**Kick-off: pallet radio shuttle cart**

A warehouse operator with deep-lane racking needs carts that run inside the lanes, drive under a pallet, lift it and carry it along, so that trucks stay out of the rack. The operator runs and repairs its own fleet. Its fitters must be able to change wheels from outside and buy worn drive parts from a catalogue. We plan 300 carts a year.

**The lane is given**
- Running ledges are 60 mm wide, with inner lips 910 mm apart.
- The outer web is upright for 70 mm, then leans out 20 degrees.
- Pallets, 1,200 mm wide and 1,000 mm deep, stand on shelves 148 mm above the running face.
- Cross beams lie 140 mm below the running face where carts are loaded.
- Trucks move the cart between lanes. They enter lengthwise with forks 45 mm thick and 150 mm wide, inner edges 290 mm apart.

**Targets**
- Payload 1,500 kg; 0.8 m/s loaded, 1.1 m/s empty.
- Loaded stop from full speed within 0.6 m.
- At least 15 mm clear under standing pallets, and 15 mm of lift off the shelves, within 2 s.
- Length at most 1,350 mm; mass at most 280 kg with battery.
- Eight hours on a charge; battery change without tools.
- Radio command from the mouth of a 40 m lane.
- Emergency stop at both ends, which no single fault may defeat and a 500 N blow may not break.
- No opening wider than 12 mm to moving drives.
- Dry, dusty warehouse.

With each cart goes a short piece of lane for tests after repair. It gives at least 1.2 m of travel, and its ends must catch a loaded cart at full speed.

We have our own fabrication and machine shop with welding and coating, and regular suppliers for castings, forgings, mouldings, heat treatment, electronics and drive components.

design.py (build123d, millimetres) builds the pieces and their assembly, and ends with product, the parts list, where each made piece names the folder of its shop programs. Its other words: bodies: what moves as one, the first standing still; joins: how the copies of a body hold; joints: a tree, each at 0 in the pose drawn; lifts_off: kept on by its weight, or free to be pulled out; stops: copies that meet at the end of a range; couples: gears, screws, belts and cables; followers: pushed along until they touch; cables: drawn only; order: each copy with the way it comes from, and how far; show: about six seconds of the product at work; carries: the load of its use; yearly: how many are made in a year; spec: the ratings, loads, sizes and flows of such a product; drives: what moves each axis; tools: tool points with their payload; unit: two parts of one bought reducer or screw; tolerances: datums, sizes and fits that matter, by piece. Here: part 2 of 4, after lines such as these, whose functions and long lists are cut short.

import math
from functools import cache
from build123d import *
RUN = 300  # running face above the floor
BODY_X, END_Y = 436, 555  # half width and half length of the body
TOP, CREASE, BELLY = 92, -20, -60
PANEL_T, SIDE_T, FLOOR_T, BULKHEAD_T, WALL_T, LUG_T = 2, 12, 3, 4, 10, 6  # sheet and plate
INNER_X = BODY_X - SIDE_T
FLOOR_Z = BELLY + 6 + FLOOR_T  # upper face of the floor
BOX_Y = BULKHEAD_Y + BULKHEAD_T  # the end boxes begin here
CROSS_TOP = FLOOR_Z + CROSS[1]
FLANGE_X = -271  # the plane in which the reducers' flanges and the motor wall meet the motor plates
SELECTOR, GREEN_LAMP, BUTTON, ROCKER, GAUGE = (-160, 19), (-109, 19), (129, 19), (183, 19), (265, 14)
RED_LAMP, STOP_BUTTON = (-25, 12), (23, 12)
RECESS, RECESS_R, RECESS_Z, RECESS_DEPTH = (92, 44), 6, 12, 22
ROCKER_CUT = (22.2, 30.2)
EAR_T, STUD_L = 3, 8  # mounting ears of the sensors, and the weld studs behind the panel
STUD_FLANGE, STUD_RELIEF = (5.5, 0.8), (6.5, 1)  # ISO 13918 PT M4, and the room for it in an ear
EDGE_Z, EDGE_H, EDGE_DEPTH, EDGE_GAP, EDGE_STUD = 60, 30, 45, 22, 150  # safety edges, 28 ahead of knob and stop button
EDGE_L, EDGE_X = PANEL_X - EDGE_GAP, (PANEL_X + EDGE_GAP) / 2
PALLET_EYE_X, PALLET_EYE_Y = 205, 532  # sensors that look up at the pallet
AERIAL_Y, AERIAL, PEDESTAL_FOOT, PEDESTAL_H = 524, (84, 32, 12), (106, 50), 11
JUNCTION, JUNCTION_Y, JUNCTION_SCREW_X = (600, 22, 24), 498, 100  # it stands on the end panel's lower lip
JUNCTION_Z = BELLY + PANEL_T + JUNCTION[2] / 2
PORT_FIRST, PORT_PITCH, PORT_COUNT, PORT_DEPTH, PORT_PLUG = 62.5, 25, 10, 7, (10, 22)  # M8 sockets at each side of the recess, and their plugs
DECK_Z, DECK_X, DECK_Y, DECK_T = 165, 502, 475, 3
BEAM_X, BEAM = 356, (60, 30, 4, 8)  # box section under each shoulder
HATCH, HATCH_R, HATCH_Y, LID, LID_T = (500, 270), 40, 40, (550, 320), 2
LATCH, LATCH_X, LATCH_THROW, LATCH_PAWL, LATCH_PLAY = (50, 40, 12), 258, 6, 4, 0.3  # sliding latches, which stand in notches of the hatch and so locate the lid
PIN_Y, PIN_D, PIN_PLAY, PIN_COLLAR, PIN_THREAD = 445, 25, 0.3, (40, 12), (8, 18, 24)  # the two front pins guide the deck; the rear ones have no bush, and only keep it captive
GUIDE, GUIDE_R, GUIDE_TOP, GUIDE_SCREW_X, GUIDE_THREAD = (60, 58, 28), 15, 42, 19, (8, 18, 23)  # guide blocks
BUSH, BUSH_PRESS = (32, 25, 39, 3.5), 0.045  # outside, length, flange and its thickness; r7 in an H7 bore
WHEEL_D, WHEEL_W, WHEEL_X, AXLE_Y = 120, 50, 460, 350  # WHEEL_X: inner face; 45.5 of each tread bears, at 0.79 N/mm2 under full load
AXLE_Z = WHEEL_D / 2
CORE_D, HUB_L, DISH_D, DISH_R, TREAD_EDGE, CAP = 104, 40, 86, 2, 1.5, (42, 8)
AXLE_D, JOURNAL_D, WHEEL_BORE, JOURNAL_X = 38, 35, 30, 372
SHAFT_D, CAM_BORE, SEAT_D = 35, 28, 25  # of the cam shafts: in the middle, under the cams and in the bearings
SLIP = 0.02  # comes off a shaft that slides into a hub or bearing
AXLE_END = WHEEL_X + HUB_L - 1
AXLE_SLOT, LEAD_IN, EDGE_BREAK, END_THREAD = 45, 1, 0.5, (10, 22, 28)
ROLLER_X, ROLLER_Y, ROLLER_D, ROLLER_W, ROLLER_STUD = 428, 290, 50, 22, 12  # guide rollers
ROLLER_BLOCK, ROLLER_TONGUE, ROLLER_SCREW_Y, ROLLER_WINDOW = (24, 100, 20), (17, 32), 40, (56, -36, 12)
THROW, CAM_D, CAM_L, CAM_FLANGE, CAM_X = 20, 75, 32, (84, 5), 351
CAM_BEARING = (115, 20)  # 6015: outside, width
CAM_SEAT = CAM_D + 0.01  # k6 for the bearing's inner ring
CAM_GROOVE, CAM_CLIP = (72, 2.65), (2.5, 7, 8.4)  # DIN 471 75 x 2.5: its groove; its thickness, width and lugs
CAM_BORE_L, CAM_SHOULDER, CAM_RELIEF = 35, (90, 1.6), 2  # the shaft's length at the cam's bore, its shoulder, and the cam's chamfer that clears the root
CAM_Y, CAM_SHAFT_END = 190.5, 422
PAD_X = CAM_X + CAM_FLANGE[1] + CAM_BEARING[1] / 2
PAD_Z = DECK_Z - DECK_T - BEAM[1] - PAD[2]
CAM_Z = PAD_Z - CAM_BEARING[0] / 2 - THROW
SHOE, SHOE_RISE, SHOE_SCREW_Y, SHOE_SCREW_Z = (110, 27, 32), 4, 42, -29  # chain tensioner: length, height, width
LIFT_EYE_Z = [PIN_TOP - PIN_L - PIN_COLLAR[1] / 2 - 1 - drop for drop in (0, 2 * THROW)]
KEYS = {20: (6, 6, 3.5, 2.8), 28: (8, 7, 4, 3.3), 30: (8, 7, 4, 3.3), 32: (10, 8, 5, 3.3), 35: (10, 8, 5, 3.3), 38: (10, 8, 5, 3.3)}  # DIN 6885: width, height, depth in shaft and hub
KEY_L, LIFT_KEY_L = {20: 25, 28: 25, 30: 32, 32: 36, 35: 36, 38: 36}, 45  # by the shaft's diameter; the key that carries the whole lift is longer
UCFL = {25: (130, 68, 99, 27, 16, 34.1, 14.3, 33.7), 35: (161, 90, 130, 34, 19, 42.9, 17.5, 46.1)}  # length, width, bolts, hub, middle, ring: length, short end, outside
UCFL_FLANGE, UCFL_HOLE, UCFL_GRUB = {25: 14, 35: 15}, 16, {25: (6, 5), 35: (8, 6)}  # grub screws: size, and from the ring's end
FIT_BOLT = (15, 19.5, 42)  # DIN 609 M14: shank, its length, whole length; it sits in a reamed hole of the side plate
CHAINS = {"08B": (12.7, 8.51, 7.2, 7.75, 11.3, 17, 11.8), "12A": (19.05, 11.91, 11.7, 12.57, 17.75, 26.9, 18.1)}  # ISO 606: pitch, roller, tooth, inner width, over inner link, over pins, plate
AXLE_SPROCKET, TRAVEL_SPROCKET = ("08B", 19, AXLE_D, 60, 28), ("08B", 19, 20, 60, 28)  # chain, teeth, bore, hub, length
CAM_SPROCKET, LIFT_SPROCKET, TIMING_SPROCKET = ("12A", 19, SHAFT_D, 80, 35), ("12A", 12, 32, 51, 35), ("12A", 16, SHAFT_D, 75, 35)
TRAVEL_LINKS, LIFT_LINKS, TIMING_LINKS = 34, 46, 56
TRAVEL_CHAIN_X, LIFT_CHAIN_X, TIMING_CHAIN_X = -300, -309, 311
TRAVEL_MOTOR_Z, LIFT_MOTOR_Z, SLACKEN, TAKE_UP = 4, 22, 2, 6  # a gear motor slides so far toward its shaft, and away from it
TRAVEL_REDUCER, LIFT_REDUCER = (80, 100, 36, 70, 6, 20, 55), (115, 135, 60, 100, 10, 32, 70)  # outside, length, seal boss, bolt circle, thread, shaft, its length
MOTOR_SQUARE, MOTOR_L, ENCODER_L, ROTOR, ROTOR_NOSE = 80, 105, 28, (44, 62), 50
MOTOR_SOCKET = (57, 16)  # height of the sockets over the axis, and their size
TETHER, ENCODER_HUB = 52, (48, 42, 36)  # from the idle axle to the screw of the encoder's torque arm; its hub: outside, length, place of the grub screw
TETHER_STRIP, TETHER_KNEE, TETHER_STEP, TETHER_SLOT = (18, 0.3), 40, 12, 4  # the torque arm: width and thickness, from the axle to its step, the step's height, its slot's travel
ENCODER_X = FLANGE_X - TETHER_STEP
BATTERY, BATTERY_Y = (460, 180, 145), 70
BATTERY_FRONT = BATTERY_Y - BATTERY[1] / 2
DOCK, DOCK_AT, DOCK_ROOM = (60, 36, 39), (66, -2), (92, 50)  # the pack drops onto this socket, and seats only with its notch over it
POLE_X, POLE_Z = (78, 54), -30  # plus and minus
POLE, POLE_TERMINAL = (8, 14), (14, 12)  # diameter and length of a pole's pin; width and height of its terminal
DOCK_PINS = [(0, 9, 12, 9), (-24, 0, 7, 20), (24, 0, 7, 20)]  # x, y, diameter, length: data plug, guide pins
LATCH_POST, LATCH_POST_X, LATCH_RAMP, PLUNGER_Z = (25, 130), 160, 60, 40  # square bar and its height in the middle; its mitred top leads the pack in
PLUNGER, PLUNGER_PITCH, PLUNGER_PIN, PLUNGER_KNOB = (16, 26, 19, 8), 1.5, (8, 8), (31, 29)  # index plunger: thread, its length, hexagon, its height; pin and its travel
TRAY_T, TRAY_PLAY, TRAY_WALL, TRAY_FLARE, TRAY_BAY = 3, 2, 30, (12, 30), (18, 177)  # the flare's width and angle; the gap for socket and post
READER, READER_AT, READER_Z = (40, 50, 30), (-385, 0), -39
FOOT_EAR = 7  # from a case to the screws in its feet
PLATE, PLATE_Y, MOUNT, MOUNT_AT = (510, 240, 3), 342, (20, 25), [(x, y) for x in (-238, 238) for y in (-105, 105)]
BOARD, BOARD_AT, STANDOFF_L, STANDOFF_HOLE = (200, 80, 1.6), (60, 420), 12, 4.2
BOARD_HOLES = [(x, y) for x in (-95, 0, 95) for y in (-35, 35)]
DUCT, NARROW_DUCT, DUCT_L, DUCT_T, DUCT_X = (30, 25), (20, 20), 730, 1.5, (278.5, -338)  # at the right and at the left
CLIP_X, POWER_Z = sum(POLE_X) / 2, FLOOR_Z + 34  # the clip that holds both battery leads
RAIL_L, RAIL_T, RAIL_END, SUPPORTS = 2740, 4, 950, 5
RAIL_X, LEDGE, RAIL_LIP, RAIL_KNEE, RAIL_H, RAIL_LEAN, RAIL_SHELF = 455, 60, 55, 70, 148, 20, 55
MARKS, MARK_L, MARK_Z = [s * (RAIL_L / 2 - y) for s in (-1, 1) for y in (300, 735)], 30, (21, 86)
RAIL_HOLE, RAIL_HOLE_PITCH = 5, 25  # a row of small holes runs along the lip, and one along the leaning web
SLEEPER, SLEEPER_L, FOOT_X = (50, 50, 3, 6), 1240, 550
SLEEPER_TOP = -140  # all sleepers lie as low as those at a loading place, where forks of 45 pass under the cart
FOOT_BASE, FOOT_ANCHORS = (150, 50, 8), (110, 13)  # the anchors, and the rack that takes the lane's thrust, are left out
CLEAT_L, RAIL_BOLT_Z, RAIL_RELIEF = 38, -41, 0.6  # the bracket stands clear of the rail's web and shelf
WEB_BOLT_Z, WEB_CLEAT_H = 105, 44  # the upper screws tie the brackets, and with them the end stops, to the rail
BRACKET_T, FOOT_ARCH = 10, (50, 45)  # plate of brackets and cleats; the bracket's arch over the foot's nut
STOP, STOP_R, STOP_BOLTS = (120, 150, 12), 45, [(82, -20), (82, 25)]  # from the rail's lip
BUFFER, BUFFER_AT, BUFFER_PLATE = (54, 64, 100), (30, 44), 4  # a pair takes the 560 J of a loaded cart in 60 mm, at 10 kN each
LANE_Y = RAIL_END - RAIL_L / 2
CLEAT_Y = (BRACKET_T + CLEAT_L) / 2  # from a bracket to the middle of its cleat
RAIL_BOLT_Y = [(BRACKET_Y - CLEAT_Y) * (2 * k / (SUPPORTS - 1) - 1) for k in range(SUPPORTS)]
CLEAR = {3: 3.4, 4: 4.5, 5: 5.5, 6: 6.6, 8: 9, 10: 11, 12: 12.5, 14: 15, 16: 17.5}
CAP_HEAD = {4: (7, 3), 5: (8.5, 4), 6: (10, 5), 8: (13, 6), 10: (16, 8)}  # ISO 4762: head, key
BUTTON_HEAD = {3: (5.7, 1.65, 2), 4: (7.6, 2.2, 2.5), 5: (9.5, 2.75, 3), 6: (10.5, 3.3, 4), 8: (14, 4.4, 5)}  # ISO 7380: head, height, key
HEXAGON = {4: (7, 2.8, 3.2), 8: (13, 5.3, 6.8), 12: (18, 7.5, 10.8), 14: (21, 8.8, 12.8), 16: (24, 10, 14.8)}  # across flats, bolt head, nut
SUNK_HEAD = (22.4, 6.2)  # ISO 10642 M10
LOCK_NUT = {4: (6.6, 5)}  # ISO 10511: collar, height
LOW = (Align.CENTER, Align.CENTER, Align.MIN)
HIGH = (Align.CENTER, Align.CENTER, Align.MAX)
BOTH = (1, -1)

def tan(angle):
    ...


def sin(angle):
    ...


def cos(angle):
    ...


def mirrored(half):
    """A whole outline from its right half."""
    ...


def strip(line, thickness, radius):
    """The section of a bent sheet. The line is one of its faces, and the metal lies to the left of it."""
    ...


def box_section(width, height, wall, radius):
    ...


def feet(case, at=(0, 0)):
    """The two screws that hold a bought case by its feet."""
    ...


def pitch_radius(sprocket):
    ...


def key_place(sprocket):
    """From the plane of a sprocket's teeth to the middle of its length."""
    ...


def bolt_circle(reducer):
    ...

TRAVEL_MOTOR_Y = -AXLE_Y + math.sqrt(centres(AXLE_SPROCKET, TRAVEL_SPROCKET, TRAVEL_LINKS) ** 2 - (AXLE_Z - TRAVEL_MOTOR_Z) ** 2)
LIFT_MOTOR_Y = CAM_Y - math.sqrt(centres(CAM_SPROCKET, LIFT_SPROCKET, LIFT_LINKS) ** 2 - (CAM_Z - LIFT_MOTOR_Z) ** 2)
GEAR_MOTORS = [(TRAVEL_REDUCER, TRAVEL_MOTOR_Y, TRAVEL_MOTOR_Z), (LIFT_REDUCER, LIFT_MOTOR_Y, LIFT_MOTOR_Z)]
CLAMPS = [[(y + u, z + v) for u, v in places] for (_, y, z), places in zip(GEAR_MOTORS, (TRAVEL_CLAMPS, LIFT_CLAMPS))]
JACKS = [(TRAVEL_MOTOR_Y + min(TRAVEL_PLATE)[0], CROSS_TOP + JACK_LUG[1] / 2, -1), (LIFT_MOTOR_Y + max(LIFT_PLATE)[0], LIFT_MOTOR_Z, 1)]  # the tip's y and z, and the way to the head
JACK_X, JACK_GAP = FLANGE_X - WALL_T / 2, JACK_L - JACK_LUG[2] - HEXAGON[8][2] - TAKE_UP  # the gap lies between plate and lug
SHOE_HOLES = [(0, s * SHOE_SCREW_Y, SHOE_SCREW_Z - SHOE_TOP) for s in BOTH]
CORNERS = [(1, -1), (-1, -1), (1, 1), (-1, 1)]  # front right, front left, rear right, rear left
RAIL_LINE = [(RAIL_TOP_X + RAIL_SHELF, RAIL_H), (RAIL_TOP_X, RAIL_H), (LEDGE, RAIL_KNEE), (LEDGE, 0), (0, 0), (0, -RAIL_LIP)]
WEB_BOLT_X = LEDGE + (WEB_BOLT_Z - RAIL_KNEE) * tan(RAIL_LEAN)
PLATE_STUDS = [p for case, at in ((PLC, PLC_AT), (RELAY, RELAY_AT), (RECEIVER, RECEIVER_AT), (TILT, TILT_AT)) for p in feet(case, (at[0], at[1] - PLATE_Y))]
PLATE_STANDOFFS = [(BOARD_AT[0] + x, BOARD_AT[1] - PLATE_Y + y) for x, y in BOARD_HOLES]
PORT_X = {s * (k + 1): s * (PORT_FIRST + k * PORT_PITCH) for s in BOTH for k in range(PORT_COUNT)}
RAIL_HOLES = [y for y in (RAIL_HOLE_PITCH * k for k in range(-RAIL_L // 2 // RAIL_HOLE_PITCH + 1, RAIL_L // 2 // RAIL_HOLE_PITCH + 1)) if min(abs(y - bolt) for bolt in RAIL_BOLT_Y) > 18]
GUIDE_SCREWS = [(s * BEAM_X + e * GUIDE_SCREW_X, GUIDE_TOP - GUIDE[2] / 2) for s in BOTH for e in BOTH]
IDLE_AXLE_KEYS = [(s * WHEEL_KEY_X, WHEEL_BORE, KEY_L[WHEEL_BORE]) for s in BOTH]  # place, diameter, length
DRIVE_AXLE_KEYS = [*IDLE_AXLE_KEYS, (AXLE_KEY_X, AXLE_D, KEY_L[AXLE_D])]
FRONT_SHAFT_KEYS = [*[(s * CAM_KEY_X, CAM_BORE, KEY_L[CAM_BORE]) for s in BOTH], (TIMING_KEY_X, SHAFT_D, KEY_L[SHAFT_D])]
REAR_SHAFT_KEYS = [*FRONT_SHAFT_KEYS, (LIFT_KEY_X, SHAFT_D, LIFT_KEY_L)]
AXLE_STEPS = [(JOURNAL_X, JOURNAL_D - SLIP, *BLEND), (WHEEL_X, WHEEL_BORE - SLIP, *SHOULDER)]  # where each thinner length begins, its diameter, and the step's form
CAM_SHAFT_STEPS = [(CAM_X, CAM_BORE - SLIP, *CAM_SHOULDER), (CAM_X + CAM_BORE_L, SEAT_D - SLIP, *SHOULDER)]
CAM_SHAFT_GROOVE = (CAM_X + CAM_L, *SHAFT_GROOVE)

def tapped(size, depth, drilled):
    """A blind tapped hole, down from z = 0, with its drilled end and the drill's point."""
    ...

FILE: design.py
# ================================================================ Shafts, wheels and cams

def shaft(d, end, steps, keys, thread=None, groove=None):
    """Bright bar along z, turned down alike at both ends, with its keyways toward +x. A groove lies behind the first step."""
    half = []
    for k, (z, thinner, angle, _) in enumerate(steps):
        half += [(d / 2, z - EDGE_BREAK), (d / 2 - EDGE_BREAK, z)] if angle == 90 else [(d / 2, z - (d - thinner) / 2 / tan(angle))]
        half.append((thinner / 2, z))
        d = thinner
        if groove and k == 0:
            z, root, width = groove
            half += [(d / 2, z), (root / 2, z), (root / 2, z + width), (d / 2, z + width)]
    half += [(d / 2, end - LEAD_IN), (d / 2 - LEAD_IN, end), (0, end)]
    with BuildPart() as bar:
        with BuildSketch(Plane.XZ) as outline:
            Polygon(*[(r, -z) for r, z in half[::-1]], *half, align=None)
            for z, thinner, _, radius in steps:
                fillet([outline.vertices().sort_by_distance((thinner / 2, s * z, 0))[0] for s in BOTH], radius)
        revolve(axis=Axis.Z)
        for z, size, length in keys:
            with BuildSketch(Plane.YZ.offset(size / 2 - KEYS[size][2])):
                with Locations((0, z)):
                    SlotOverall(length, KEYS[size][0], rotation=90)
            extrude(amount=KEYS[size][1], mode=Mode.SUBTRACT)
        if thread:
            for turn in (0, 180):
                add(tapped(*thread).moved(Rot(turn, 0, 0) * Pos(0, 0, end)), mode=Mode.SUBTRACT)
    return bar.part


def make_drive_axle():
    return shaft(AXLE_D, AXLE_END, AXLE_STEPS, DRIVE_AXLE_KEYS, END_THREAD)


def make_idle_axle():
    return shaft(AXLE_D, AXLE_END, AXLE_STEPS, IDLE_AXLE_KEYS, END_THREAD)


def make_front_cam_shaft():
    return shaft(SHAFT_D, CAM_SHAFT_END, CAM_SHAFT_STEPS, FRONT_SHAFT_KEYS, groove=CAM_SHAFT_GROOVE)


def make_rear_cam_shaft():
    return shaft(SHAFT_D, CAM_SHAFT_END, CAM_SHAFT_STEPS, REAR_SHAFT_KEYS, groove=CAM_SHAFT_GROOVE)


def keyway(bore):
    """The section of a hub's DIN 6885 keyway, toward +x."""
    with BuildSketch() as section:
        Rectangle(bore / 2 + KEYS[bore][3], KEYS[bore][0], align=(Align.MIN, Align.CENTER))
    return section.sketch


def make_wheel_core():
    """Its inner face is z = 0; the outer one is dished for the end cap. The rim is knurled, and keys the tread."""
    bore, rim = WHEEL_BORE / 2, CORE_D / 2
    with BuildPart() as core:
        with BuildSketch(Plane.XZ) as outline:
            Polygon((bore, LEAD_IN), (bore + LEAD_IN, 0), (rim, 0), (rim, WHEEL_W), (DISH_D / 2, WHEEL_W), (DISH_D / 2, HUB_L), (bore, HUB_L), align=None)
            fillet(outline.vertices().sort_by_distance((DISH_D / 2, HUB_L, 0))[0], DISH_R)
        revolve(axis=Axis.Z)
        extrude(keyway(WHEEL_BORE), amount=HUB_L, mode=Mode.SUBTRACT)
    return core.part


def make_wheel_tread():
    """Polyurethane of 92 Shore A, bonded to the core."""
    with BuildPart() as tread:
        with BuildSketch(Plane.XZ) as section:
            with Locations((CORE_D / 2, 0)):
                Rectangle((WHEEL_D - CORE_D) / 2, WHEEL_W, align=(Align.MIN, Align.MIN))
            chamfer(section.vertices().group_by(Axis.X)[-1], TREAD_EDGE)
        revolve(axis=Axis.Z)
    return tread.part


def make_wheel_cap():
    with BuildPart() as cap:
        Cylinder(CAP[0] / 2, CAP[1], align=HIGH)
        chamfer(cap.edges().sort_by(Axis.Z)[-1], LEAD_IN)
        CounterSinkHole(CLEAR[10] / 2, SUNK_HEAD[0] / 2, counter_sink_angle=90)
    return cap.part


def make_cam():
    """The shaft's axis is z; the eccentric and the keyway point to +x."""
    seat, groove = CAM_SEAT / 2, CAM_FLANGE[1] + CAM_BEARING[1]
    with BuildPart() as cam:
        with BuildSketch(Plane.XZ.shift_origin((THROW, 0, 0))):
            Polygon((0, 0), (CAM_FLANGE[0] / 2, 0), (CAM_FLANGE[0] / 2, CAM_FLANGE[1]), (seat, CAM_FLANGE[1]), (seat, groove), (CAM_GROOVE[0] / 2, groove),
                    (CAM_GROOVE[0] / 2, groove + CAM_GROOVE[1]), (seat, groove + CAM_GROOVE[1]), (seat, CAM_L - LEAD_IN), (seat - LEAD_IN, CAM_L), (0, CAM_L), align=None)
        revolve(axis=Axis((THROW, 0, 0), (0, 0, 1)))
        with Locations(Rot(180, 0, 0)):
            CounterSinkHole(CAM_BORE / 2, CAM_BORE / 2 + CAM_RELIEF, counter_sink_angle=90)
        extrude(keyway(CAM_BORE), amount=CAM_L, mode=Mode.SUBTRACT)
    return cam.part


def make_roller_block():
    """Seats on the side plate's inner face, x = 0; its tongue carries the guide roller in the plate's window."""
    stud = ROLLER_X - INNER_X
    with BuildPart() as block:
        with BuildSketch() as outline:
            Rectangle(*ROLLER_BLOCK[:2], align=(Align.MAX, Align.CENTER))
            Rectangle(*ROLLER_TONGUE, align=(Align.MIN, Align.CENTER))
            fillet([v for v in outline.vertices() if abs(v.Y) < ROLLER_SCREW_Y], 6.5)
            with Locations((stud, 0)):
                Circle(ROLLER_STUD / 2, mode=Mode.SUBTRACT)
        extrude(amount=ROLLER_BLOCK[2] / 2, both=True)
        with Locations([Location((0, s * ROLLER_SCREW_Y, 0), (0, 90, 0)) for s in BOTH]):
            Hole(CLEAR[8] / 2)
    return block.part


def make_tensioner_shoe():
    """Its crown, z = 0, bears on the slack run of the timing chain; it is set in the lug's slots."""
    with BuildPart() as shoe:
        with BuildSketch(Plane.YZ):
            with BuildLine():
                ThreePointArc((-SHOE[0] / 2, -SHOE_RISE), (0, 0), (SHOE[0] / 2, -SHOE_RISE))
                Polyline((SHOE[0] / 2, -SHOE_RISE), (SHOE[0] / 2, -SHOE[1]), (-SHOE[0] / 2, -SHOE[1]), (-SHOE[0] / 2, -SHOE_RISE))
            make_face()
            with Locations([hole[1:] for hole in SHOE_HOLES]):
                Circle(6 / 2, mode=Mode.SUBTRACT)
        extrude(amount=SHOE[2] / 2, both=True)
    return shoe.part


# ================================================================ Control plate and board

def make_control_plate():
    with BuildPart() as plate:
        with BuildSketch():
            RectangleRounded(*PLATE[:2], 8)
            for d, places in ((CLEAR[6], MOUNT_AT), (4, PLATE_STUDS), (STANDOFF_HOLE, PLATE_STANDOFFS)):
                with Locations(places):
                    Circle(d / 2, mode=Mode.SUBTRACT)
        extrude(amount=-PLATE[2])
    return plate.part


def make_interface_board():
    with BuildPart() as board:
        with BuildSketch():
            Rectangle(*BOARD[:2])
            with Locations(BOARD_HOLES):
                Circle(3.2 / 2, mode=Mode.SUBTRACT)
        extrude(amount=BOARD[2])
    return board.part


# ================================================================ Lane

def make_rail():
    """The wheels run on z = 0, the guide rollers along x = 0, and pallets stand on the shelf at the top."""
    with BuildPart() as rail:
        with BuildSketch(Plane.XZ):
            add(strip(RAIL_LINE, RAIL_T, RAIL_T))
        extrude(amount=RAIL_L / 2, both=True)
        for lean, x, z in ((0, 0, RAIL_BOLT_Z), (RAIL_LEAN, WEB_BOLT_X, WEB_BOLT_Z)):
            with BuildSketch(Plane((x, 0, z), x_dir=(0, 1, 0), z_dir=(cos(lean), 0, -sin(lean)))):
                with Locations([(y, 0) for y in RAIL_BOLT_Y]):
                    SlotCenterToCenter(6, CLEAR[8])
                with Locations([(y, 0) for y in RAIL_HOLES]):
                    Circle(RAIL_HOLE / 2)
            extrude(amount=RAIL_T, mode=Mode.SUBTRACT)
        for lean, reach in ((0, MARK_Z[0] - RAIL_KNEE), (RAIL_LEAN, (MARK_Z[1] - RAIL_KNEE) / cos(RAIL_LEAN))):  # slow-down marks, below and above the knee
            overlap = -math.copysign(2 * RAIL_T, reach)
            with BuildSketch(Plane((LEDGE, 0, RAIL_KNEE), x_dir=(0, 1, 0), z_dir=(cos(lean), 0, -sin(lean)))):
                with Locations([(y, (reach + overlap) / 2) for y in MARKS]):
                    RectangleRounded(MARK_L, abs(reach - overlap), 2)
            extrude(amount=2 * RAIL_T, both=True, mode=Mode.SUBTRACT)
    return rail.part


def make_sleeper():
    with BuildPart() as sleeper:
        with BuildSketch(Plane.YZ):
            add(box_section(*SLEEPER))
        extrude(amount=SLEEPER_L / 2, both=True)
        with Locations([(s * FOOT_X, 0) for s in BOTH]):
            Hole(CLEAR[16] / 2)
    return sleeper.part


def make_rail_bracket():
    """Follows the underside of the rail, in the rail's coordinates. The shelf settles on it under a pallet."""
    web, shelf, knee = LEDGE + RAIL_T + RAIL_RELIEF, RAIL_H - RAIL_T - RAIL_RELIEF, RAIL_KNEE - RAIL_T * tan(RAIL_LEAN / 2)
    under = web + (shelf - knee) * tan(RAIL_LEAN)
    outer = SLEEPER_L / 2 - RAIL_X - 10
    with BuildPart() as bracket:
        with BuildSketch(Plane.XZ):
            Polygon((RAIL_T, SLEEPER_TOP), (outer, SLEEPER_TOP), (outer, shelf - 20), (outer - 20, shelf), (under + 5, shelf), (under - 5 * tan(RAIL_LEAN), shelf - 5),
                    (web + 4 * tan(RAIL_LEAN), knee + 4), (web, knee - 4), (web, -RAIL_T), (RAIL_T + 4, -RAIL_T), (RAIL_T, -RAIL_T - 4), align=None)
            with Locations(STOP_BOLTS):
                Circle(12 / 2, mode=Mode.SUBTRACT)
            with Locations((FOOT_X - RAIL_X, SLEEPER_TOP)):
                RectangleRounded(FOOT_ARCH[0], 2 * FOOT_ARCH[1], 8, mode=Mode.SUBTRACT)
        extrude(amount=BRACKET_T / 2, both=True)
    return bracket.part


def make_rail_cleat():
    with BuildPart() as cleat:
        with BuildSketch(Plane.YZ):
            Polygon(*mirrored([(CLEAT_L / 2, SLEEPER_TOP), (CLEAT_L / 2, -12)]), align=None)
            with Locations((0, RAIL_BOLT_Z)):
                Circle(8 / 2, mode=Mode.SUBTRACT)
        extrude(amount=BRACKET_T)
    return cleat.part


def make_web_cleat():
    """Welded to a bracket; its face z = 0 lies on the back of the rail's leaning web."""
    with BuildPart() as cleat:
        with BuildSketch():
            Rectangle(CLEAT_L, WEB_CLEAT_H)
            Circle(8 / 2, mode=Mode.SUBTRACT)
        extrude(amount=-BRACKET_T)
    return cleat.part


def make_end_stop():
    with BuildPart() as stop:
        with BuildSketch(Plane.XZ) as outline:
            with Locations((-5, -RAIL_LIP)):
                Rectangle(*STOP[:2], align=(Align.MIN, Align.MIN))
            corners = outline.vertices().sort_by_distance((-5, STOP[1], 0))
            fillet(corners[0], STOP_R)
            fillet([outline.vertices().sort_by_distance(c)[0] for c in corners[1:]], 5)
            with Locations(STOP_BOLTS):
                Circle(CLEAR[12] / 2, mode=Mode.SUBTRACT)
            with Locations(BUFFER_AT):
                Circle(10 / 2, mode=Mode.SUBTRACT)
        extrude(amount=STOP[2] / 2, both=True)
    return stop.part


def make_buffer():
    """Bought. Its base lies on z = 0; its steel face bridges the notch of the corner guard."""
    with BuildPart() as buffer:
        with BuildSketch():
            RectangleRounded(BUFFER[0] - 2, BUFFER[1] - 2, 8)
        extrude(amount=BUFFER[2])
        with BuildSketch(Plane.XY, Plane.XY.offset(BUFFER[2] - BUFFER_PLATE)):
            RectangleRounded(*BUFFER[:2], 8)
        extrude(amount=BUFFER_PLATE)
        Cylinder(10 / 2, STOP[2], align=HIGH)
    return buffer.part


def make_levelling_foot():
    """Bought."""
    with BuildPart() as foot:
        with BuildSketch():
            RectangleRounded(*FOOT_BASE[:2], 6)
            with GridLocations(FOOT_ANCHORS[0], 0, 2, 1):
                Circle(FOOT_ANCHORS[1] / 2, mode=Mode.SUBTRACT)
        extrude(amount=FOOT_BASE[2])
        Cylinder(14, 2 * FOOT_BASE[2], align=LOW)
        Cylinder(16 / 2, RUN + SLEEPER_TOP + 25, align=LOW)
    return foot.part


# ================================================================ Bought: fasteners

def hexagon(across_flats):
    with BuildSketch() as section:
        RegularPolygon(across_flats / 2, 6, major_radius=False)
    return section.sketch


def screw(size, length, head, key, key_depth):
    """head: its half section from the shank up to the axis; key: across the flats of its socket."""
    with BuildPart() as body:
        with BuildSketch(Plane.XZ):
            Polygon((0, -length), (size / 2 - 0.5, -length), (size / 2, 0.5 - length), *head, align=None)
        revolve(axis=Axis.Z)
        extrude(hexagon(key).moved(Pos(0, 0, head[-1][1])), amount=-key_depth, mode=Mode.SUBTRACT)
    return body.part


def cap_screw(size, length):
    r, key = CAP_HEAD[size][0] / 2, CAP_HEAD[size][1]
    return screw(size, length, [(size / 2, 0), (r, 0), (r, 0.9 * size), (r - 0.1 * size, size), (0, size)], key, 0.55 * size)


def button_screw(size, length):
    d, high, key = BUTTON_HEAD[size]
    return screw(size, length, [(size / 2, 0), (d / 2, 0), (d / 2, 0.2 * high), (0.42 * d, 0.6 * high), (0.26 * d, high), (0, high)], key, 0.6 * high)


def make_guide_pin_screw():
    """ISO 7380-2 M8 x 16, with a flange."""
    return screw(8, 16, [(4, 0), (8.9, 0), (8.9, 1.5), (6.6, 1.5), (5.6, 3.2), (3.6, 4.4), (0, 4.4)], 5, 2.6)


def sunk_screw(length):
    return screw(10, length, [(5, -SUNK_HEAD[1]), (SUNK_HEAD[0] / 2, 0), (0, 0)], 6, 4)


def set_screw(size, length):
    return screw(size, length, [(size / 2, 0), (0, 0)], size / 2, 0.4 * length)


def hex_bolt(size, length):
    with BuildPart() as bolt:
        Cylinder(size / 2, length, align=HIGH)
        chamfer(bolt.edges().sort_by(Axis.Z)[0], 0.6)
        extrude(hexagon(HEXAGON[size][0]), amount=HEXAGON[size][1])
    return bolt.part


def make_fit_bolt():
    with BuildPart() as bolt:
        add(hex_bolt(14, FIT_BOLT[2]))
        Cylinder(FIT_BOLT[0] / 2, FIT_BOLT[1], align=HIGH)
    return bolt.part


def nut(size, across_flats=None, high=None):
    with BuildPart() as body:
        extrude(hexagon(across_flats or HEXAGON[size][0]), amount=high or HEXAGON[size][2])
        Hole(size / 2)
    return body.part


def lock_nut(size):
    with BuildPart() as body:
        extrude(hexagon(HEXAGON[size][0]), amount=HEXAGON[size][2])
        Cylinder(LOCK_NUT[size][0] / 2, LOCK_NUT[size][1], align=LOW)
        Hole(size / 2)
    return body.part


def clinch_stud(size, length):
    """Its head lies flush in the sheet's far face, z = 0."""
    return turned((0, 0), (size / 2, 0), (size / 2, length - 0.5), (size / 2 - 0.5, length), (0, length))


def tapping_screw():
    return turned((0, -9.5), (0.4, -9.5), (2.1, -6.1), (2.1, 0), (4, 0), (4, 2), (2.6, 3.5), (0, 3.5))


def ring(bore, outside, high):
    with BuildPart() as body:
        Cylinder(outside / 2, high, align=LOW)
        Hole(bore / 2)
    return body.part


def turned(*outline):
    """A round bought part, from its half section."""
    with BuildPart() as body:
        with BuildSketch(Plane.XZ):
            Polygon(*outline, align=None)
        revolve(axis=Axis.Z)
    return body.part


def parallel_key(size, length=None):
    """Turned as in its shaft: the shaft along z, the keyway toward +x; its underside is x = 0."""
    with BuildPart() as key:
        with BuildSketch(Plane.YZ):
            SlotOverall(length or KEY_L[size], KEYS[size][0], rotation=90)
        extrude(amount=KEYS[size][1])
    return key.part


def circlip(groove, size):
    inner, (thick, width, lug) = groove[0] / 2, size
    with BuildPart() as clip:
        with BuildSketch():
            with Locations((0, 0.2 * width)):
                Circle(inner + 0.8 * width)
            Rectangle(3 * lug, inner + lug, align=(Align.CENTER, Align.MAX))
            Circle(inner, mode=Mode.SUBTRACT)
            Rectangle(lug, 2 * inner, align=(Align.CENTER, Align.MAX), mode=Mode.SUBTRACT)
            with Locations([(s * lug, -inner - 0.45 * lug) for s in BOTH]):
                Circle(0.2 * lug, mode=Mode.SUBTRACT)
        extrude(amount=thick)
    return clip.part


# ================================================================ Bought: bearings, chains and gear motors

def flange_bearing_housing(bore):
    """UCFL oval housing with its insert's outer ring; the back is z = 0."""
    (length, width, bolts, hub, middle, _, _, rim), flange = UCFL[bore], UCFL_FLANGE[bore]
    with BuildPart() as housing:
        with BuildSketch():
            Circle(width / 2)
            with Locations([(s * bolts / 2, 0) for s in BOTH]):
                Circle((length - bolts) / 2)
            make_hull()
        extrude(amount=flange)
        with Locations((0, 0, flange)):
            Cone(width / 2 - 2, 0.46 * width, hub - flange, align=LOW)
        with Locations(Pos(0, 0, (flange + hub) / 2 + 1) * Rot(0, 0, 55) * Rot(0, 90, 0)):  # grease nipple
            Cylinder(3.5, width / 2 + 4, align=LOW)
            Cylinder(2.2, width / 2 + 8, align=LOW)
        Cylinder(0.43 * width, 0.7 * flange, mode=Mode.SUBTRACT)
        with Locations((0, 0, hub)):
            Cylinder(0.38 * width, 2 * (hub - middle - 8), mode=Mode.SUBTRACT)
        Hole(rim / 2 + 0.05)
        with Locations([(s * bolts / 2, 0) for s in BOTH]):
            Hole(UCFL_HOLE / 2)
    return housing.part


def grub_places(bore):
    """The two grub screws in a bearing's inner ring: z points out of the shaft's skin."""
    middle, length, short = UCFL[bore][4:7]
    return [Pos(0, 0, middle - short + length - UCFL_GRUB[bore][1]) * Rot(0, 0, turn) * Pos((bore - SLIP) / 2, 0, 0) * Rot(0, 90, 0) for turn in (-60, 60)]


def flange_bearing_ring(bore):
    middle, length, short, rim = UCFL[bore][4:]
    with BuildPart() as body:
        with Locations((0, 0, middle - short)):
            Cylinder(rim / 2, length, align=LOW)
        Hole(bore / 2)
        with Locations(grub_places(bore)):
            Cylinder(UCFL_GRUB[bore][0] / 2, 16, mode=Mode.SUBTRACT)
    return body.part


def sprocket_screw_place(sprocket):
    """Where the set screw's tip bears on the key."""
    _, high, sunk, _ = KEYS[sprocket[2]]
    return Pos(sprocket[2] / 2 - sunk + high, 0, sprocket[4] / 2) * Rot(0, 90, 0)


def sprocket(size):
    """The teeth are centred on z = 0 and the hub points along +z; a tooth gap and the keyway point to +x."""
    chain, teeth, bore, hub, length = size
    pitch, roller, width = CHAINS[chain][:3]
    p = pitch_radius(size)
    tips, seat, flank = p + 0.21 * pitch, 0.505 * roller + 0.1, 0.12 * roller * (teeth + 2)
    span = 60 - 45 / teeth
    end = (p - seat * cos(span), seat * sin(span))
    centre = Vector(p - (seat + flank) * cos(span), (seat + flank) * sin(span))
    turn = math.atan2(centre.Y, centre.X) - math.acos((centre.length ** 2 + (tips + 0.3) ** 2 - flank ** 2) / (2 * centre.length * (tips + 0.3)))
    tip = ((tips + 0.3) * math.cos(turn), (tips + 0.3) * math.sin(turn))
    with BuildPart() as wheel:
        with BuildSketch():
            Circle(tips)
            with BuildSketch(mode=Mode.PRIVATE) as gap:
                with BuildLine():
                    ThreePointArc(end, (p - seat, 0), (end[0], -end[1]))
                    RadiusArc((end[0], -end[1]), (tip[0], -tip[1]), flank)
                    Polyline((tip[0], -tip[1]), (tips + 2, -tip[1]), (tips + 2, tip[1]), tip)
                    RadiusArc(tip, end, flank)
                make_face()
            with PolarLocations(0, teeth):
                add(gap.sketch, mode=Mode.SUBTRACT)
        extrude(amount=width / 2, both=True)
        Cylinder(hub / 2, length - width / 2, align=LOW)
        Hole(bore / 2)
        extrude(keyway(bore), amount=length, both=True, mode=Mode.SUBTRACT)
        with Locations(sprocket_screw_place(size)):
            Cylinder(3, hub / 2, align=LOW, mode=Mode.SUBTRACT)
    return wheel.part


@cache
def chain_drive(first, second, links, start, end, hubs):
    """A chain from a sprocket at start, whose key points up, to one at end; their hubs point along x by the sign of hubs.
    Gives the chain's place, its pins in its own plane, and the place of the second sprocket."""
    plane = Plane(start, x_dir=Vector(end) - Vector(start), z_dir=(hubs, 0, 0))
    pitch, distance, r1, r2 = CHAINS[first[0]][0], (Vector(end) - Vector(start)).length, pitch_radius(first), pitch_radius(second)
    lean = math.degrees(math.asin((r1 - r2) / distance))
    run, wrap = distance * cos(lean) / pitch, second[1] * (0.5 - lean / 180)
    phase = (90 - lean - math.degrees(math.atan2(plane.y_dir.Z, plane.x_dir.Z))) * first[1] / 360 % 1
    pins = []
    for s in (k + phase for k in range(links)):
        if s < run:
            pins.append(Vector(s * pitch, r1).rotate(Axis.Z, -lean))
        elif s < run + wrap:
            pins.append(Vector(distance, 0) + Vector(0, r2).rotate(Axis.Z, -lean - (s - run) * 360 / second[1]))
        elif s < 2 * run + wrap:
            pins.append(Vector((2 * run + wrap - s) * pitch, -r1).rotate(Axis.Z, lean))
        else:
            pins.append(Vector(0, -r1).rotate(Axis.Z, lean - (s - 2 * run - wrap) * 360 / first[1]))
    upright = math.degrees(math.atan2(plane.y_dir.Z, plane.x_dir.Z))
    gap = 90 - lean - (phase - run) * 360 / second[1]
    step = 360 / second[1]
    return plane.location, pins, plane.location * Pos(distance, 0, 0) * Rot(0, 0, upright + (gap - upright + step / 2) % step - step / 2)


TRAVEL_DRIVE = (AXLE_SPROCKET, TRAVEL_SPROCKET, TRAVEL_LINKS, (TRAVEL_CHAIN_X, -AXLE_Y, AXLE_Z), (TRAVEL_CHAIN_X, TRAVEL_MOTOR_Y, TRAVEL_MOTOR_Z), -1)
LIFT_DRIVE = (CAM_SPROCKET, LIFT_SPROCKET, LIFT_LINKS, (LIFT_CHAIN_X, CAM_Y, CAM_Z), (LIFT_CHAIN_X, LIFT_MOTOR_Y, LIFT_MOTOR_Z), -1)
TIMING_DRIVE = (TIMING_SPROCKET, TIMING_SPROCKET, TIMING_LINKS, (TIMING_CHAIN_X, CAM_Y, CAM_Z), (TIMING_CHAIN_X, -CAM_Y, CAM_Z), 1)


def roller_chain(drive):
    _, roller, _, inside, over_inner, over_pins, plate = CHAINS[drive[0][0]]
    pins = chain_drive(*drive)[1]
    thick = (over_inner - inside) / 2
    with BuildPart() as chain:
        for first, z in ((0, inside / 2), (1, over_inner / 2)):  # inner plates, then outer plates
            with BuildSketch(*[Plane.XY.offset(s * (z + thick / 2) - thick / 2) for s in BOTH]):
                for a, b in list(zip(pins, pins[1:] + pins[:1]))[first::2]:
                    SlotCenterPoint((a + b) / 2, b, plate - 1.2 * first)
            extrude(amount=thick)
        with Locations(pins):
            Cylinder(roller / 2, inside)
    return chain.part


def reducer_case(size):
    """Its flange face is z = 0 and the output points to +z."""
    d, length, boss, _, thread, output, _ = size
    with BuildPart() as case:
        Cylinder(d / 2, length - 25, align=HIGH)
        with BuildSketch(Plane.XY.offset(-length)):  # adapter for the motor
            RectangleRounded(MOTOR_SQUARE + 6, MOTOR_SQUARE + 6, 8)
        extrude(amount=25)
        Cylinder(boss / 2, 4, align=LOW)
        for z in (-28, -length + 45):  # joints between the ring gear and its end covers
            add(ring(d - 2, d + 2, 1.5).moved(Pos(0, 0, z)), mode=Mode.SUBTRACT)
        add(turned((0, 5), (0, -length), (10.5, -length), (10.5, 30 - length), (0.3 * d, 30 - length), (0.3 * d, -24), (output / 2 + 2.55, -24), (output / 2 + 2.55, 5)), mode=Mode.SUBTRACT)
        with Locations(bolt_circle(size)):
            Cylinder(thread / 2, 2 * thread, align=HIGH, mode=Mode.SUBTRACT)
    return case.part


def reducer_output(size, keyed):
    """The planet carrier and its shaft; keyed: from the flange to the middle of the key."""
    d, length, _, _, _, output, reach = size
    back = ROTOR_NOSE - 15 - length
    with BuildPart() as carrier:
        add(turned((0, back + 16), (10, back + 16), (10, back), (0.3 * d - 1, back), (0.3 * d - 1, -24.1), (output / 2 + 2.5, -24.1), (output / 2 + 2.5, 6), (output / 2, 6), (output / 2, reach - 1), (output / 2 - 1, reach), (0, reach)))
        with BuildSketch(Plane.YZ.offset(output / 2 - KEYS[output][2])):
            with Locations((0, keyed)):
                SlotOverall(KEY_L[output], KEYS[output][0], rotation=90)
        extrude(amount=KEYS[output][1], mode=Mode.SUBTRACT)
    return carrier.part


def motor_socket(y, z, width, length):
    """A socket on top of a motor, whose own top is +x."""
    with BuildPart() as body:
        with Locations((MOTOR_SOCKET[0] + MOTOR_SOCKET[1] / 2, y, z)):
            Box(MOTOR_SOCKET[0] - 12, width, length, align=(Align.MAX, Align.CENTER, Align.CENTER))
    return body.part


def make_motor_stator():
    """80 frame; its flange is z = 0. The power socket on top faces the rear."""
    with BuildPart() as stator:
        with BuildSketch() as section:
            Rectangle(MOTOR_SQUARE, MOTOR_SQUARE)
            chamfer(section.vertices(), 12)
        extrude(amount=-MOTOR_L)
        with BuildSketch():
            RectangleRounded(MOTOR_SQUARE, MOTOR_SQUARE, 6)
        extrude(amount=-8)
        add(motor_socket(-20, 22 - MOTOR_L, MOTOR_SOCKET[1], 28))
        with Locations((0, 0, -MOTOR_L / 2)):
            Cylinder(ROTOR[0] / 2 + 0.5, ROTOR[1] + 0.2, mode=Mode.SUBTRACT)
        Hole(19.1 / 2)
    return stator.part


def motor_brake(size):
    d, length, _ = size
    with BuildPart() as brake:
        Cylinder(d / 2, length, align=HIGH)
        chamfer(brake.edges().filter_by(GeomType.CIRCLE), 2)
        add(motor_socket(20, -length / 2, 12, 20))
        with Locations((0, 0, -length / 2)):
            Cylinder(0.35 * d, 6.4, mode=Mode.SUBTRACT)
        Hole(20 / 2)
    return brake.part


def make_motor_encoder():
    with BuildPart() as cover:
        Cylinder(34, ENCODER_L, align=HIGH)
        fillet(cover.edges().sort_by(Axis.Z)[0], 5)
        add(motor_socket(0, 2 - ENCODER_L / 2, 14, 20))
        Cylinder(20, ENCODER_L - 8, align=HIGH, mode=Mode.SUBTRACT)
    return cover.part


def motor_rotor(brake):
    """Shaft, magnet core, brake disc and code disc."""
    core, disc, code, lining = -MOTOR_L / 2, -MOTOR_L - brake[1] / 2, -MOTOR_L - brake[1] - 10, 0.35 * brake[0] - 1
    return turned((0, code - 2), (17, code - 2), (17, code), (9.5, code), (9.5, disc - 3), (lining, disc - 3), (lining, disc + 3), (9.5, disc + 3), (9.5, core - ROTOR[1] / 2),
                  (ROTOR[0] / 2, core - ROTOR[1] / 2), (ROTOR[0] / 2, core + ROTOR[1] / 2), (9.5, core + ROTOR[1] / 2), (9.5, ROTOR_NOSE), (0, ROTOR_NOSE))


def make_axle_encoder():
    """Through-bore encoder; its back is z = 0. It rides on the axle, and the step of its thin torque arm gives way to the axle's sag and run-out."""
    width, thick = TETHER_STRIP
    with BuildPart() as case:
        Cylinder(38, 30, align=LOW)
        chamfer(case.edges().sort_by(Axis.Z)[-1], 2)
        with BuildSketch(Plane.YZ):
            add(strip([(0, 0), (TETHER_KNEE, 0), (TETHER_KNEE, -TETHER_STEP), (TETHER + width / 2, -TETHER_STEP)], thick, 4 * thick))
        extrude(amount=width / 2, both=True)
        with BuildSketch(Plane.XY.offset(-TETHER_STEP)):
            with Locations((0, TETHER)):
                SlotCenterToCenter(TETHER_SLOT, CLEAR[5], rotation=90)
        extrude(amount=thick, mode=Mode.SUBTRACT)
        with Locations(Location((-18, -30, 15), (90, 0, 0))):  # socket
            Cylinder(6, 16, align=LOW)
        Hole(ENCODER_HUB[0] / 2 + 0.05)
    return case.part

def make_axle_encoder_hub():
    with BuildPart() as hub:
        add(ring(AXLE_D, *ENCODER_HUB[:2]))
        with Locations(Location((AXLE_D / 2, 0, ENCODER_HUB[2]), (0, 90, 0))):
            Cylinder(3, 16, mode=Mode.SUBTRACT)
    return hub.part


# ================================================================ Bought: controls and sensors
# Panel devices have the panel's face at z = 0 and their front toward +z.

def collar(high, deep):
    return turned((0, -deep), (11, -deep), (11, 0), (14.5, 0), (14.5, high - 1), (13.5, high), (0, high))


def make_panel_nut():
    with BuildPart() as body:
        add(ring(22, 29, 6))
        with PolarLocations(15, 12):
            Cylinder(1.5, 6, align=LOW, mode=Mode.SUBTRACT)
    return body.part


def make_contact_block():
    with BuildPart() as block:
        with Locations((0, 0, -13)):
            Box(29.5, 29.5, 6, align=HIGH)
        with Locations((0, 0, -19)):
            with GridLocations(10, 0, 2, 1):
                Box(9.7, 38, 28, align=HIGH)
    return block.part


def make_lamp_lens():
    return turned((0, 3), (13.5, 3), (13.5, 9), (12.5, 11), (10, 12), (0, 12))


def make_selector_knob():
    with BuildPart() as knob:
        with Locations((0, 0, 8)):
            Cylinder(11, 3, align=LOW)
            Box(22, 7, 9, align=LOW, rotation=(0, 0, 60))
    return knob.part


def make_stop_button_head():
    with BuildPart() as head:
        with Locations((0, 0, 20)):
            Cylinder(20, 19, align=LOW)
        fillet(head.edges().sort_by(Axis.Z)[-1], 9)
        with Locations((0, 0, 11)):
            Cylinder(9, 9, align=LOW)
    return head.part


def make_rocker_switch():
    with BuildPart() as switch:
        Box(25, 32, 2, align=LOW)
        Box(ROCKER_CUT[0] - 1, ROCKER_CUT[1] - 0.2, 24, align=HIGH)
        with BuildSketch(Plane.YZ):  # the rocker, and the barbs behind the panel
            Polygon((-13, 2), (13, 2), (13, 7), (0, 4), (-13, 4), align=None)
            Polygon(*mirrored([(ROCKER_CUT[1] / 2 - 0.2, -8), (ROCKER_CUT[1] / 2 + 0.5, -PANEL_T)]), align=None)
        extrude(amount=9, both=True)
    return switch.part


def rear_mounted(window, radius, case, ears):
    """A sensor or gauge whose nose fills a window of the panel, and whose ears sit on two studs behind it."""
    with BuildPart() as body:
        with BuildSketch(Plane.XY.offset(-PANEL_T)):
            RectangleRounded(window[0] - 1, window[1] - 1, radius)
        extrude(amount=PANEL_T - 1)
        with BuildSketch(Plane.XY.offset(-PANEL_T)):
            RectangleRounded(*case[:2], 2)
        extrude(amount=-case[2])
        with BuildSketch(Plane.XY.offset(-PANEL_T)):
            for u, v in ears:
                SlotCenterPoint((u, v / 2) if v else (u / 2, 0), (u, v), 11)
            with Locations(ears):
                Circle(CLEAR[4] / 2, mode=Mode.SUBTRACT)
        extrude(amount=-EAR_T)
        with Locations([(u, v, -PANEL_T) for u, v in ears]):
            Hole(STUD_RELIEF[0] / 2, STUD_RELIEF[1])
    return body.part


def make_guide_bush():
    """Its flange seats on z = 0."""
    outside, length, flange, t = BUSH
    seat = (outside + BUSH_PRESS) / 2
    return turned((PIN_D / 2, t - length), (seat, t - length), (seat, 0), (flange / 2, 0), (flange / 2, t), (PIN_D / 2, t))


def make_weld_stud():
    d, t = STUD_FLANGE
    return turned((0, 0), (d / 2, 0), (d / 2, t), (2, t), (2, STUD_L), (0, STUD_L))


def lens(width, height):
    with BuildPart() as pane:
        with BuildSketch():
            RectangleRounded(width, height, 3)
        extrude(amount=-1)
    return pane.part


def barrel_sensor(d, length):
    """Its face is z = 0."""
    return turned((0, -length - 4), (3, -length - 4), (3, -length), (d / 2, -length), (d / 2, -0.5), (d / 2 - 0.5, 0), (0, 0))


def make_safety_edge():
    with BuildPart() as edge:
        with BuildSketch(Plane.YZ) as section:
            Rectangle(EDGE_H, EDGE_DEPTH, align=(Align.CENTER, Align.MIN))
            fillet(section.vertices().group_by(Axis.Y)[-1], 5)
        extrude(amount=EDGE_L / 2, both=True)
        with Locations([(s * EDGE_STUD, 0) for s in BOTH]):
            Cylinder(2, 8, align=HIGH)
    return edge.part


def make_aerial():
    with BuildPart() as aerial:
        with BuildSketch():
            RectangleRounded(*AERIAL[:2], 4)
        extrude(amount=AERIAL[2])
        fillet(aerial.edges().group_by(Axis.Z)[-1], 2)
        Cylinder(6, PEDESTAL_H + PANEL_T + 9, align=HIGH)
    return aerial.part


def make_junction_strip():
    """Gathers the leads of one end into the plug at its left end."""
    with BuildPart() as rail:
        Box(*JUNCTION)
        with Locations([(x, 0, JUNCTION[2] / 2) for x in PORT_X.values()]):
            Hole(8 / 2, PORT_DEPTH)
        with Locations([Location((s * JUNCTION_SCREW_X, 0, -JUNCTION[2] / 2), (180, 0, 0)) for s in BOTH]):
            Hole(4 / 2, 8)
        with Locations(Location((-JUNCTION[0] / 2, 0, 0), (0, -90, 0))):
            Cylinder(16 / 2, 2 * 7, mode=Mode.SUBTRACT)
    return rail.part


def make_port_plug():
    r, high = PORT_PLUG[0] / 2, PORT_PLUG[1]
    return turned((0, 1 - PORT_DEPTH), (4, 1 - PORT_DEPTH), (4, 0), (r, 0), (r, high - 8), (r - 1.5, high), (0, high))


def grommet(size):
    """Its head lies under z = 0, and its barb catches behind the bulkhead."""
    hole, bore = size[0] / 2, size[1] / 2
    return turned((bore, -2), (hole + 2, -2), (hole + 2, 0), (hole, 0), (hole, BULKHEAD_T), (hole + 0.8, BULKHEAD_T), (hole - 0.5, BULKHEAD_T + 3), (bore, BULKHEAD_T + 3))


def control_case(size, step=0, fins=0):
    """A bought case that stands on z = 0 on two screwed feet; step: its terminal ledges; fins: its cooling ribs."""
    with BuildPart() as case:
        with BuildSketch():
            RectangleRounded(*size[:2], 3)
        extrude(amount=size[2])
        with BuildSketch():
            for x, y in feet(size):
                SlotCenterPoint((math.copysign(size[0] / 2, x), y), (x, y), 2 * FOOT_EAR - 2)
            with Locations(feet(size)):
                Circle(CLEAR[4] / 2, mode=Mode.SUBTRACT)
        extrude(amount=EAR_T)
        if step:
            with Locations([(0, s * size[1] / 2, size[2]) for s in BOTH]):
                Box(size[0], 2 * step, 2 * step, mode=Mode.SUBTRACT)
            with Locations([(0, s * (size[1] - step) / 2, size[2] - step) for s in BOTH]):
                with GridLocations(10, 0, int(size[0] // 10) - 1, 1):
                    Box(5, 5, 6, mode=Mode.SUBTRACT)
        if fins:
            with Locations((8, 0, size[2])):
                with GridLocations(8, 0, fins, 1):
                    Box(4, size[1] - 20, 16, mode=Mode.SUBTRACT)
    return case.part


def make_bar_code_reader():
    """Its sunk window faces the slot in the side plate."""
    with BuildPart() as reader:
        add(control_case(READER))
        with BuildSketch(Plane.YZ.offset(-READER[0] / 2)):
            with Locations((0, READER_Z - FLOOR_Z)):
                RectangleRounded(36, 14, 3)
        extrude(amount=1.5, mode=Mode.SUBTRACT)
    return reader.part


def make_battery():
    """Stands on z = 0. Two sunk handles lift it; its contacts face down, in a notch of its front."""
    front, ceiling = -BATTERY[1] / 2, DOCK[2] - TRAY_T + 0.5
    with BuildPart() as pack:
        Box(*BATTERY, align=LOW)
        fillet(pack.edges(), 5)
        with Locations([(s * 150, 0, BATTERY[2]) for s in BOTH]):
            Box(70, 110, 30, align=HIGH, mode=Mode.SUBTRACT)
            Box(16, 110, 10, align=HIGH)
        with Locations((DOCK_AT[0], front, 0)):
            Box(*DOCK_ROOM, ceiling, align=(Align.CENTER, Align.MIN, Align.MIN), mode=Mode.SUBTRACT)
        for x, y, d, length in [*DOCK_PINS, *[(x - DOCK_AT[0], 0, *POLE) for x in POLE_X]]:
            with Locations((DOCK_AT[0] + x, DOCK_AT[1] - BATTERY_Y + y, ceiling)):
                Cylinder(d / 2, length + 1, align=LOW, mode=Mode.SUBTRACT)
        with BuildSketch(Plane((LATCH_POST_X, front, PLUNGER_Z - FLOOR_Z - TRAY_T), x_dir=(1, 0, 0), z_dir=(0, 1, 0))):  # a lying slot for the plunger's pin
            SlotCenterToCenter(2 * TRAY_PLAY + 4, PLUNGER_PIN[0] + 2)
        extrude(amount=PLUNGER_PIN[1] + 3, mode=Mode.SUBTRACT)
    return pack.part


def make_battery_socket():
    """Its insert floats by 3, and the long pins find their holes first."""
    with BuildPart() as dock:
        add(control_case(DOCK))
        for x, y, d, length in DOCK_PINS:
            tip = 3 if length == max(pin[3] for pin in DOCK_PINS) else 1
            add(turned((0, 0), (d / 2, 0), (d / 2, length - 2 * tip), (d / 2 - tip, length), (0, length)).moved(Pos(x, y, DOCK[2])))
        with Locations([(x - DOCK_AT[0], 0) for x in POLE_X]):
            add(make_socket_pole(), mode=Mode.SUBTRACT)
    return dock.part


def make_socket_pole():
    """A contact of the battery socket: its pin enters the pack, and its terminal faces the front."""
    (d, length), (width, high), low = POLE, POLE_TERMINAL, POLE_Z - FLOOR_Z
    with BuildPart() as pole:
        add(turned((0, low), (d / 2, low), (d / 2, DOCK[2] + length - 2), (d / 2 - 1, DOCK[2] + length), (0, DOCK[2] + length)))
        with Locations((0, -DOCK[1] / 2, low)):
            Box(width, DOCK[1] / 2 + d, high, align=(Align.CENTER, Align.MIN, Align.CENTER))
    return pole.part


def make_plunger_body():
    """Its hexagon seats on z = 0."""
    d, length, across_flats, high = PLUNGER
    with BuildPart() as body:
        Cylinder(d / 2, length, align=HIGH)
        chamfer(body.edges().group_by(Axis.Z)[0], LEAD_IN)
        extrude(hexagon(across_flats), amount=high)
        Hole(PLUNGER_PIN[0] / 2 + 0.03)
    return body.part


def make_plunger_pin():
    """Drawn back and turned, it stays back, and leaves both hands free for the pack."""
    pin, tip, neck, (knob, high) = PLUNGER_PIN[0] / 2, -PLUNGER[1] - PLUNGER_PIN[1], PLUNGER[3], PLUNGER_KNOB
    return turned((0, tip), (pin - 0.6, tip), (pin, tip + 0.6), (pin, neck), (0.3 * knob, neck), (0.3 * knob, neck + 0.35 * high), (knob / 2, neck + 0.6 * high),
                  (knob / 2, neck + 0.8 * high), (0.3 * knob, neck + high), (0, neck + high))


def make_lid_latch():
    """Its rim lies on the lid, z = 0, and its barbs catch under it. A finger in its recess slides it back, and lifts the lid.
    Its pawl, toward +x, shuts under the deck by a spring that is left out."""
    length, width, deep = LATCH
    under = -LID_T - DECK_T
    with BuildPart() as latch:
        with BuildSketch():
            with Locations((-length / 2 - 1, 0)):
                RectangleRounded(length + 3 * LATCH_THROW, width + 8, 6)
        extrude(amount=1.5)
        with BuildSketch():
            RectangleRounded(length, width, 2, align=(Align.MAX, Align.CENTER))
        extrude(amount=-deep)
        with BuildSketch(Plane.YZ.offset(-length / 2 - LATCH_THROW)):
            Polygon(*mirrored([(width / 2, -8), (width / 2 + LATCH_PLAY + 0.6, -LID_T)]), align=None)
        extrude(amount=length / 4, both=True)
        with BuildSketch(Plane.XZ):
            Polygon((0, -deep), (LATCH_PLAY + LATCH_PAWL, under - 1), (LATCH_PLAY + LATCH_PAWL, under), (0, under), align=None)
        extrude(amount=width / 2 - 4, both=True)
        with BuildSketch(Plane.XY.offset(2 - deep)):
            with Locations((-length / 2, 0)):
                RectangleRounded(length - 10, width - 6, 4)
        extrude(amount=deep, mode=Mode.SUBTRACT)
        with Locations((5 - length, 0, 1.5)):  # the lip for the fingertips
            Box(5, width - 6, 2, align=(Align.MIN, Align.CENTER, Align.MAX))
    return latch.part


def make_cable_clip():
    pitch, high = POLE_X[0] - POLE_X[1], POWER_Z - CROSS_TOP
    with BuildPart() as clip:
        with BuildSketch(Plane.XZ):
            Rectangle(pitch, EAR_T, align=(Align.CENTER, Align.MIN))
            with GridLocations(pitch, 0, 2, 1):
                Rectangle(12, high, align=(Align.CENTER, Align.MIN))
                with Locations((0, high)):
                    Circle(6)
                    Circle(3.6, mode=Mode.SUBTRACT)
        extrude(amount=7, both=True)
        Hole(CLEAR[4] / 2)
    return clip.part


def cable_duct(size):
    (width, high), length, wall = size, DUCT_L, DUCT_T
    with BuildPart() as duct:
        Box(width, length, high, align=LOW)
        with Locations((0, 0, wall)):
            Box(width - 2 * wall, length, high, align=LOW, mode=Mode.SUBTRACT)
        with Locations((0, 0, 6)):
            with GridLocations(0, 40, 1, 17):
                Box(width, 8, high, align=LOW, mode=Mode.SUBTRACT)
        with Locations([(0, s * AXLE_Y) for s in BOTH]):
            Hole(CLEAR[4] / 2)
    return duct.part


# ================================================================ Places

def at(x, y, z, axis=(0, 0, 1), toward=None):
    """A place in the cart, with the piece's z along axis and its x toward that way."""
    return Plane((x, y, z + RUN), x_dir=toward or ((0, 0, 1) if axis[0] else (1, 0, 0)), z_dir=axis).location


def across(x, y, z, way=1):
    """On a cross shaft: the piece's z along x by the sign of way, its keyway up."""
    return at(x, y, z, (way, 0, 0))


def both_ends(*places):
    return [Rot(0, 0, turn) * place for turn in (0, 180) for place in places]


def on_face(*spots, behind=0, inward=False):
    """Places on the end face of both ends, so far behind it."""
    return both_ends(*[at(x, behind - END_Y, z, (0, 1 if inward else -1, 0)) for x, z in spots])


def copies(piece, places):
    return [place * piece for place in places]


def in_keyway(place, z, size):
    return place * Pos(size / 2 - KEYS[size][2], 0, z)


if __name__ == "__main__":
    lifted = Pos(0, 0, RUN)
    axles = [across(0, s * AXLE_Y, AXLE_Z) for s in (-1, 1)]
    cam_shafts = [across(0, s * CAM_Y, CAM_Z) for s in (-1, 1)]
    wheels = [across(u * WHEEL_X, v * AXLE_Y, AXLE_Z, u) for u, v in CORNERS]
    cams = [across(u * CAM_X, v * CAM_Y, CAM_Z, u) for u, v in CORNERS]
    cam_bearings = [p * Pos(THROW, 0, CAM_FLANGE[1]) for p in cams]
    axle_bearings = [at(u * INNER_X, v * AXLE_Y, AXLE_Z, (-u, 0, 0), (0, -u, 0)) for u, v in CORNERS]
    shaft_bearings = [at(u * INNER_X, v * CAM_Y, CAM_Z, (-u, 0, 0), (0, -u, 0)) for u, v in CORNERS]
    axle_rings, shaft_rings = ([p * Rot(0, 0, 90) for p in places] for places in (axle_bearings, shaft_bearings))
    axle_sprocket, cam_sprocket = across(*TRAVEL_DRIVE[3], -1), across(*LIFT_DRIVE[3], -1)
    timing_sprockets = [across(TIMING_CHAIN_X, s * CAM_Y, CAM_Z) for s in (-1, 1)]
    travel_sprocket, lift_sprocket = (lifted * chain_drive(*drive)[2] for drive in (TRAVEL_DRIVE, LIFT_DRIVE))
    travel_output, lift_output = travel_sprocket * Pos(0, 0, TRAVEL_CHAIN_X - FLANGE_X), lift_sprocket * Pos(0, 0, LIFT_CHAIN_X - FLANGE_X)
    travel_keyed, lift_keyed = FLANGE_X - TRAVEL_CHAIN_X + key_place(TRAVEL_SPROCKET), FLANGE_X - LIFT_CHAIN_X + key_place(LIFT_SPROCKET)
    travel_reducer, lift_reducer = (across(FLANGE_X, y, z, -1) for _, y, z in GEAR_MOTORS)
    travel_motor, lift_motor = travel_reducer * Pos(0, 0, -TRAVEL_REDUCER[1]), lift_reducer * Pos(0, 0, -LIFT_REDUCER[1])
    travel_bolts, lift_bolts = ([place * Pos(u, v, WALL_T) for u, v in bolt_circle(size)] for place, size in ((travel_reducer, TRAVEL_REDUCER), (lift_reducer, LIFT_REDUCER)))
    to_brake = Pos(0, 0, -MOTOR_L)
    clamps = [across(FLANGE_X + WALL_T, y, z) for places in CLAMPS for y, z in places]
    jacks = [at(JACK_X, y, z, (0, way, 0)) for y, z, way in JACKS]
    encoder_hub = across(ENCODER_X, AXLE_Y, AXLE_Z, -1)
    axle_encoder = encoder_hub * Rot(0, 0, 180)
    rollers = [at(u * ROLLER_X, v * ROLLER_Y, -ROLLER_BLOCK[2] / 2) for u, v in CORNERS]
    guides = [at(u * BEAM_X, v * PIN_Y, GUIDE_TOP, toward=(-v, 0, 0)) for u, v in CORNERS]
    guide_screws = both_ends(*[at(x, -BOX_Y, z, (0, -1, 0)) for x, z in GUIDE_SCREWS])
    pads = [at(u * PAD_X, v * CAM_Y, PAD_Z, (0, 0, -1)) for u, v in CORNERS]
    shoe_screws = [across(TIMING_CHAIN_X + SHOE[2] / 2 + LUG_T, s * SHOE_SCREW_Y, SHOE_SCREW_Z) for s in BOTH]
    lift_eyes = [across(BEAM_X - PIN_COLLAR[0] / 2 - 2, PIN_Y, z) for z in LIFT_EYE_Z]
    in_recess = [on_face(spot, behind=RECESS_DEPTH) for spot in (RED_LAMP, STOP_BUTTON)]
    selectors, green_lamps, buttons = on_face(SELECTOR), on_face(GREEN_LAMP), on_face(BUTTON)
    behind_panel = Pos(0, 0, -PANEL_T - 6)
    pallet_eyes = both_ends(*[at(s * PALLET_EYE_X, -PALLET_EYE_Y, TOP) for s in BOTH])
    rails = [at(s * RAIL_X, LANE_Y, 0, toward=(s, 0, 0)) for s in BOTH]
    cleat_y = [LANE_Y + y for y in RAIL_BOLT_Y]
    sleeper_y = [y + math.copysign(CLEAT_Y, y - LANE_Y) for y in cleat_y]
    webs = [at(s * (RAIL_X + WEB_BOLT_X), y, WEB_BOLT_Z, (-s * cos(RAIL_LEAN), 0, sin(RAIL_LEAN)), (0, 1, 0)) for y in cleat_y for s in BOTH]
    stop_y = [(LANE_Y + v * (RAIL_L + STOP[2]) / 2, v) for v in (-1, 1)]
    sleeper_bottom = SLEEPER_TOP - SLEEPER[1]
    junctions = both_ends(at(0, -JUNCTION_Y, JUNCTION_Z))
    plunger = at(LATCH_POST_X, BATTERY_FRONT - TRAY_PLAY - LATCH_POST[0], PLUNGER_Z, (0, -1, 0))
    stator, encoder = make_motor_stator(), make_motor_encoder()
    panel_nut, contacts, lamp_body, lamp_lens, button_body = make_panel_nut(), make_contact_block(), collar(3, 42), make_lamp_lens(), collar(8, 13)

    assembly = Compound(children=[
        # The lane
        *copies(make_sleeper(), [at(0, y, SLEEPER_TOP - SLEEPER[1] / 2) for y in sleeper_y]),  # Sleeper
        *copies(make_rail_bracket(), [at(s * RAIL_X, y, 0, toward=(s, 0, 0)) for y in sleeper_y for s in BOTH]),  # Rail bracket
        *copies(make_rail_cleat(), [at(s * (RAIL_X + RAIL_T), y, 0, toward=(s, 0, 0)) for y in cleat_y for s in BOTH]),  # Rail cleat
        *copies(make_web_cleat(), [p * Pos(0, 0, -RAIL_T) for p in webs]),  # Web cleat
        *copies(make_levelling_foot(), [at(s * FOOT_X, y, -RUN) for y in sleeper_y for s in BOTH]),  # Levelling foot
        *copies(nut(16), [at(s * FOOT_X, y, z) for z in (sleeper_bottom - HEXAGON[16][2], SLEEPER_TOP) for y in sleeper_y for s in BOTH]),  # Foot nut
        *copies(make_rail(), rails),  # Rail
        *copies(button_screw(8, 12), [*[across(s * RAIL_X, y, RAIL_BOLT_Z, -s) for s in BOTH for y in cleat_y], *webs[::2], *webs[1::2]]),  # Rail screw
        *copies(make_end_stop(), [at(s * RAIL_X, y, 0, toward=(s, 0, 0)) for y, _ in stop_y for s in BOTH]),  # End stop
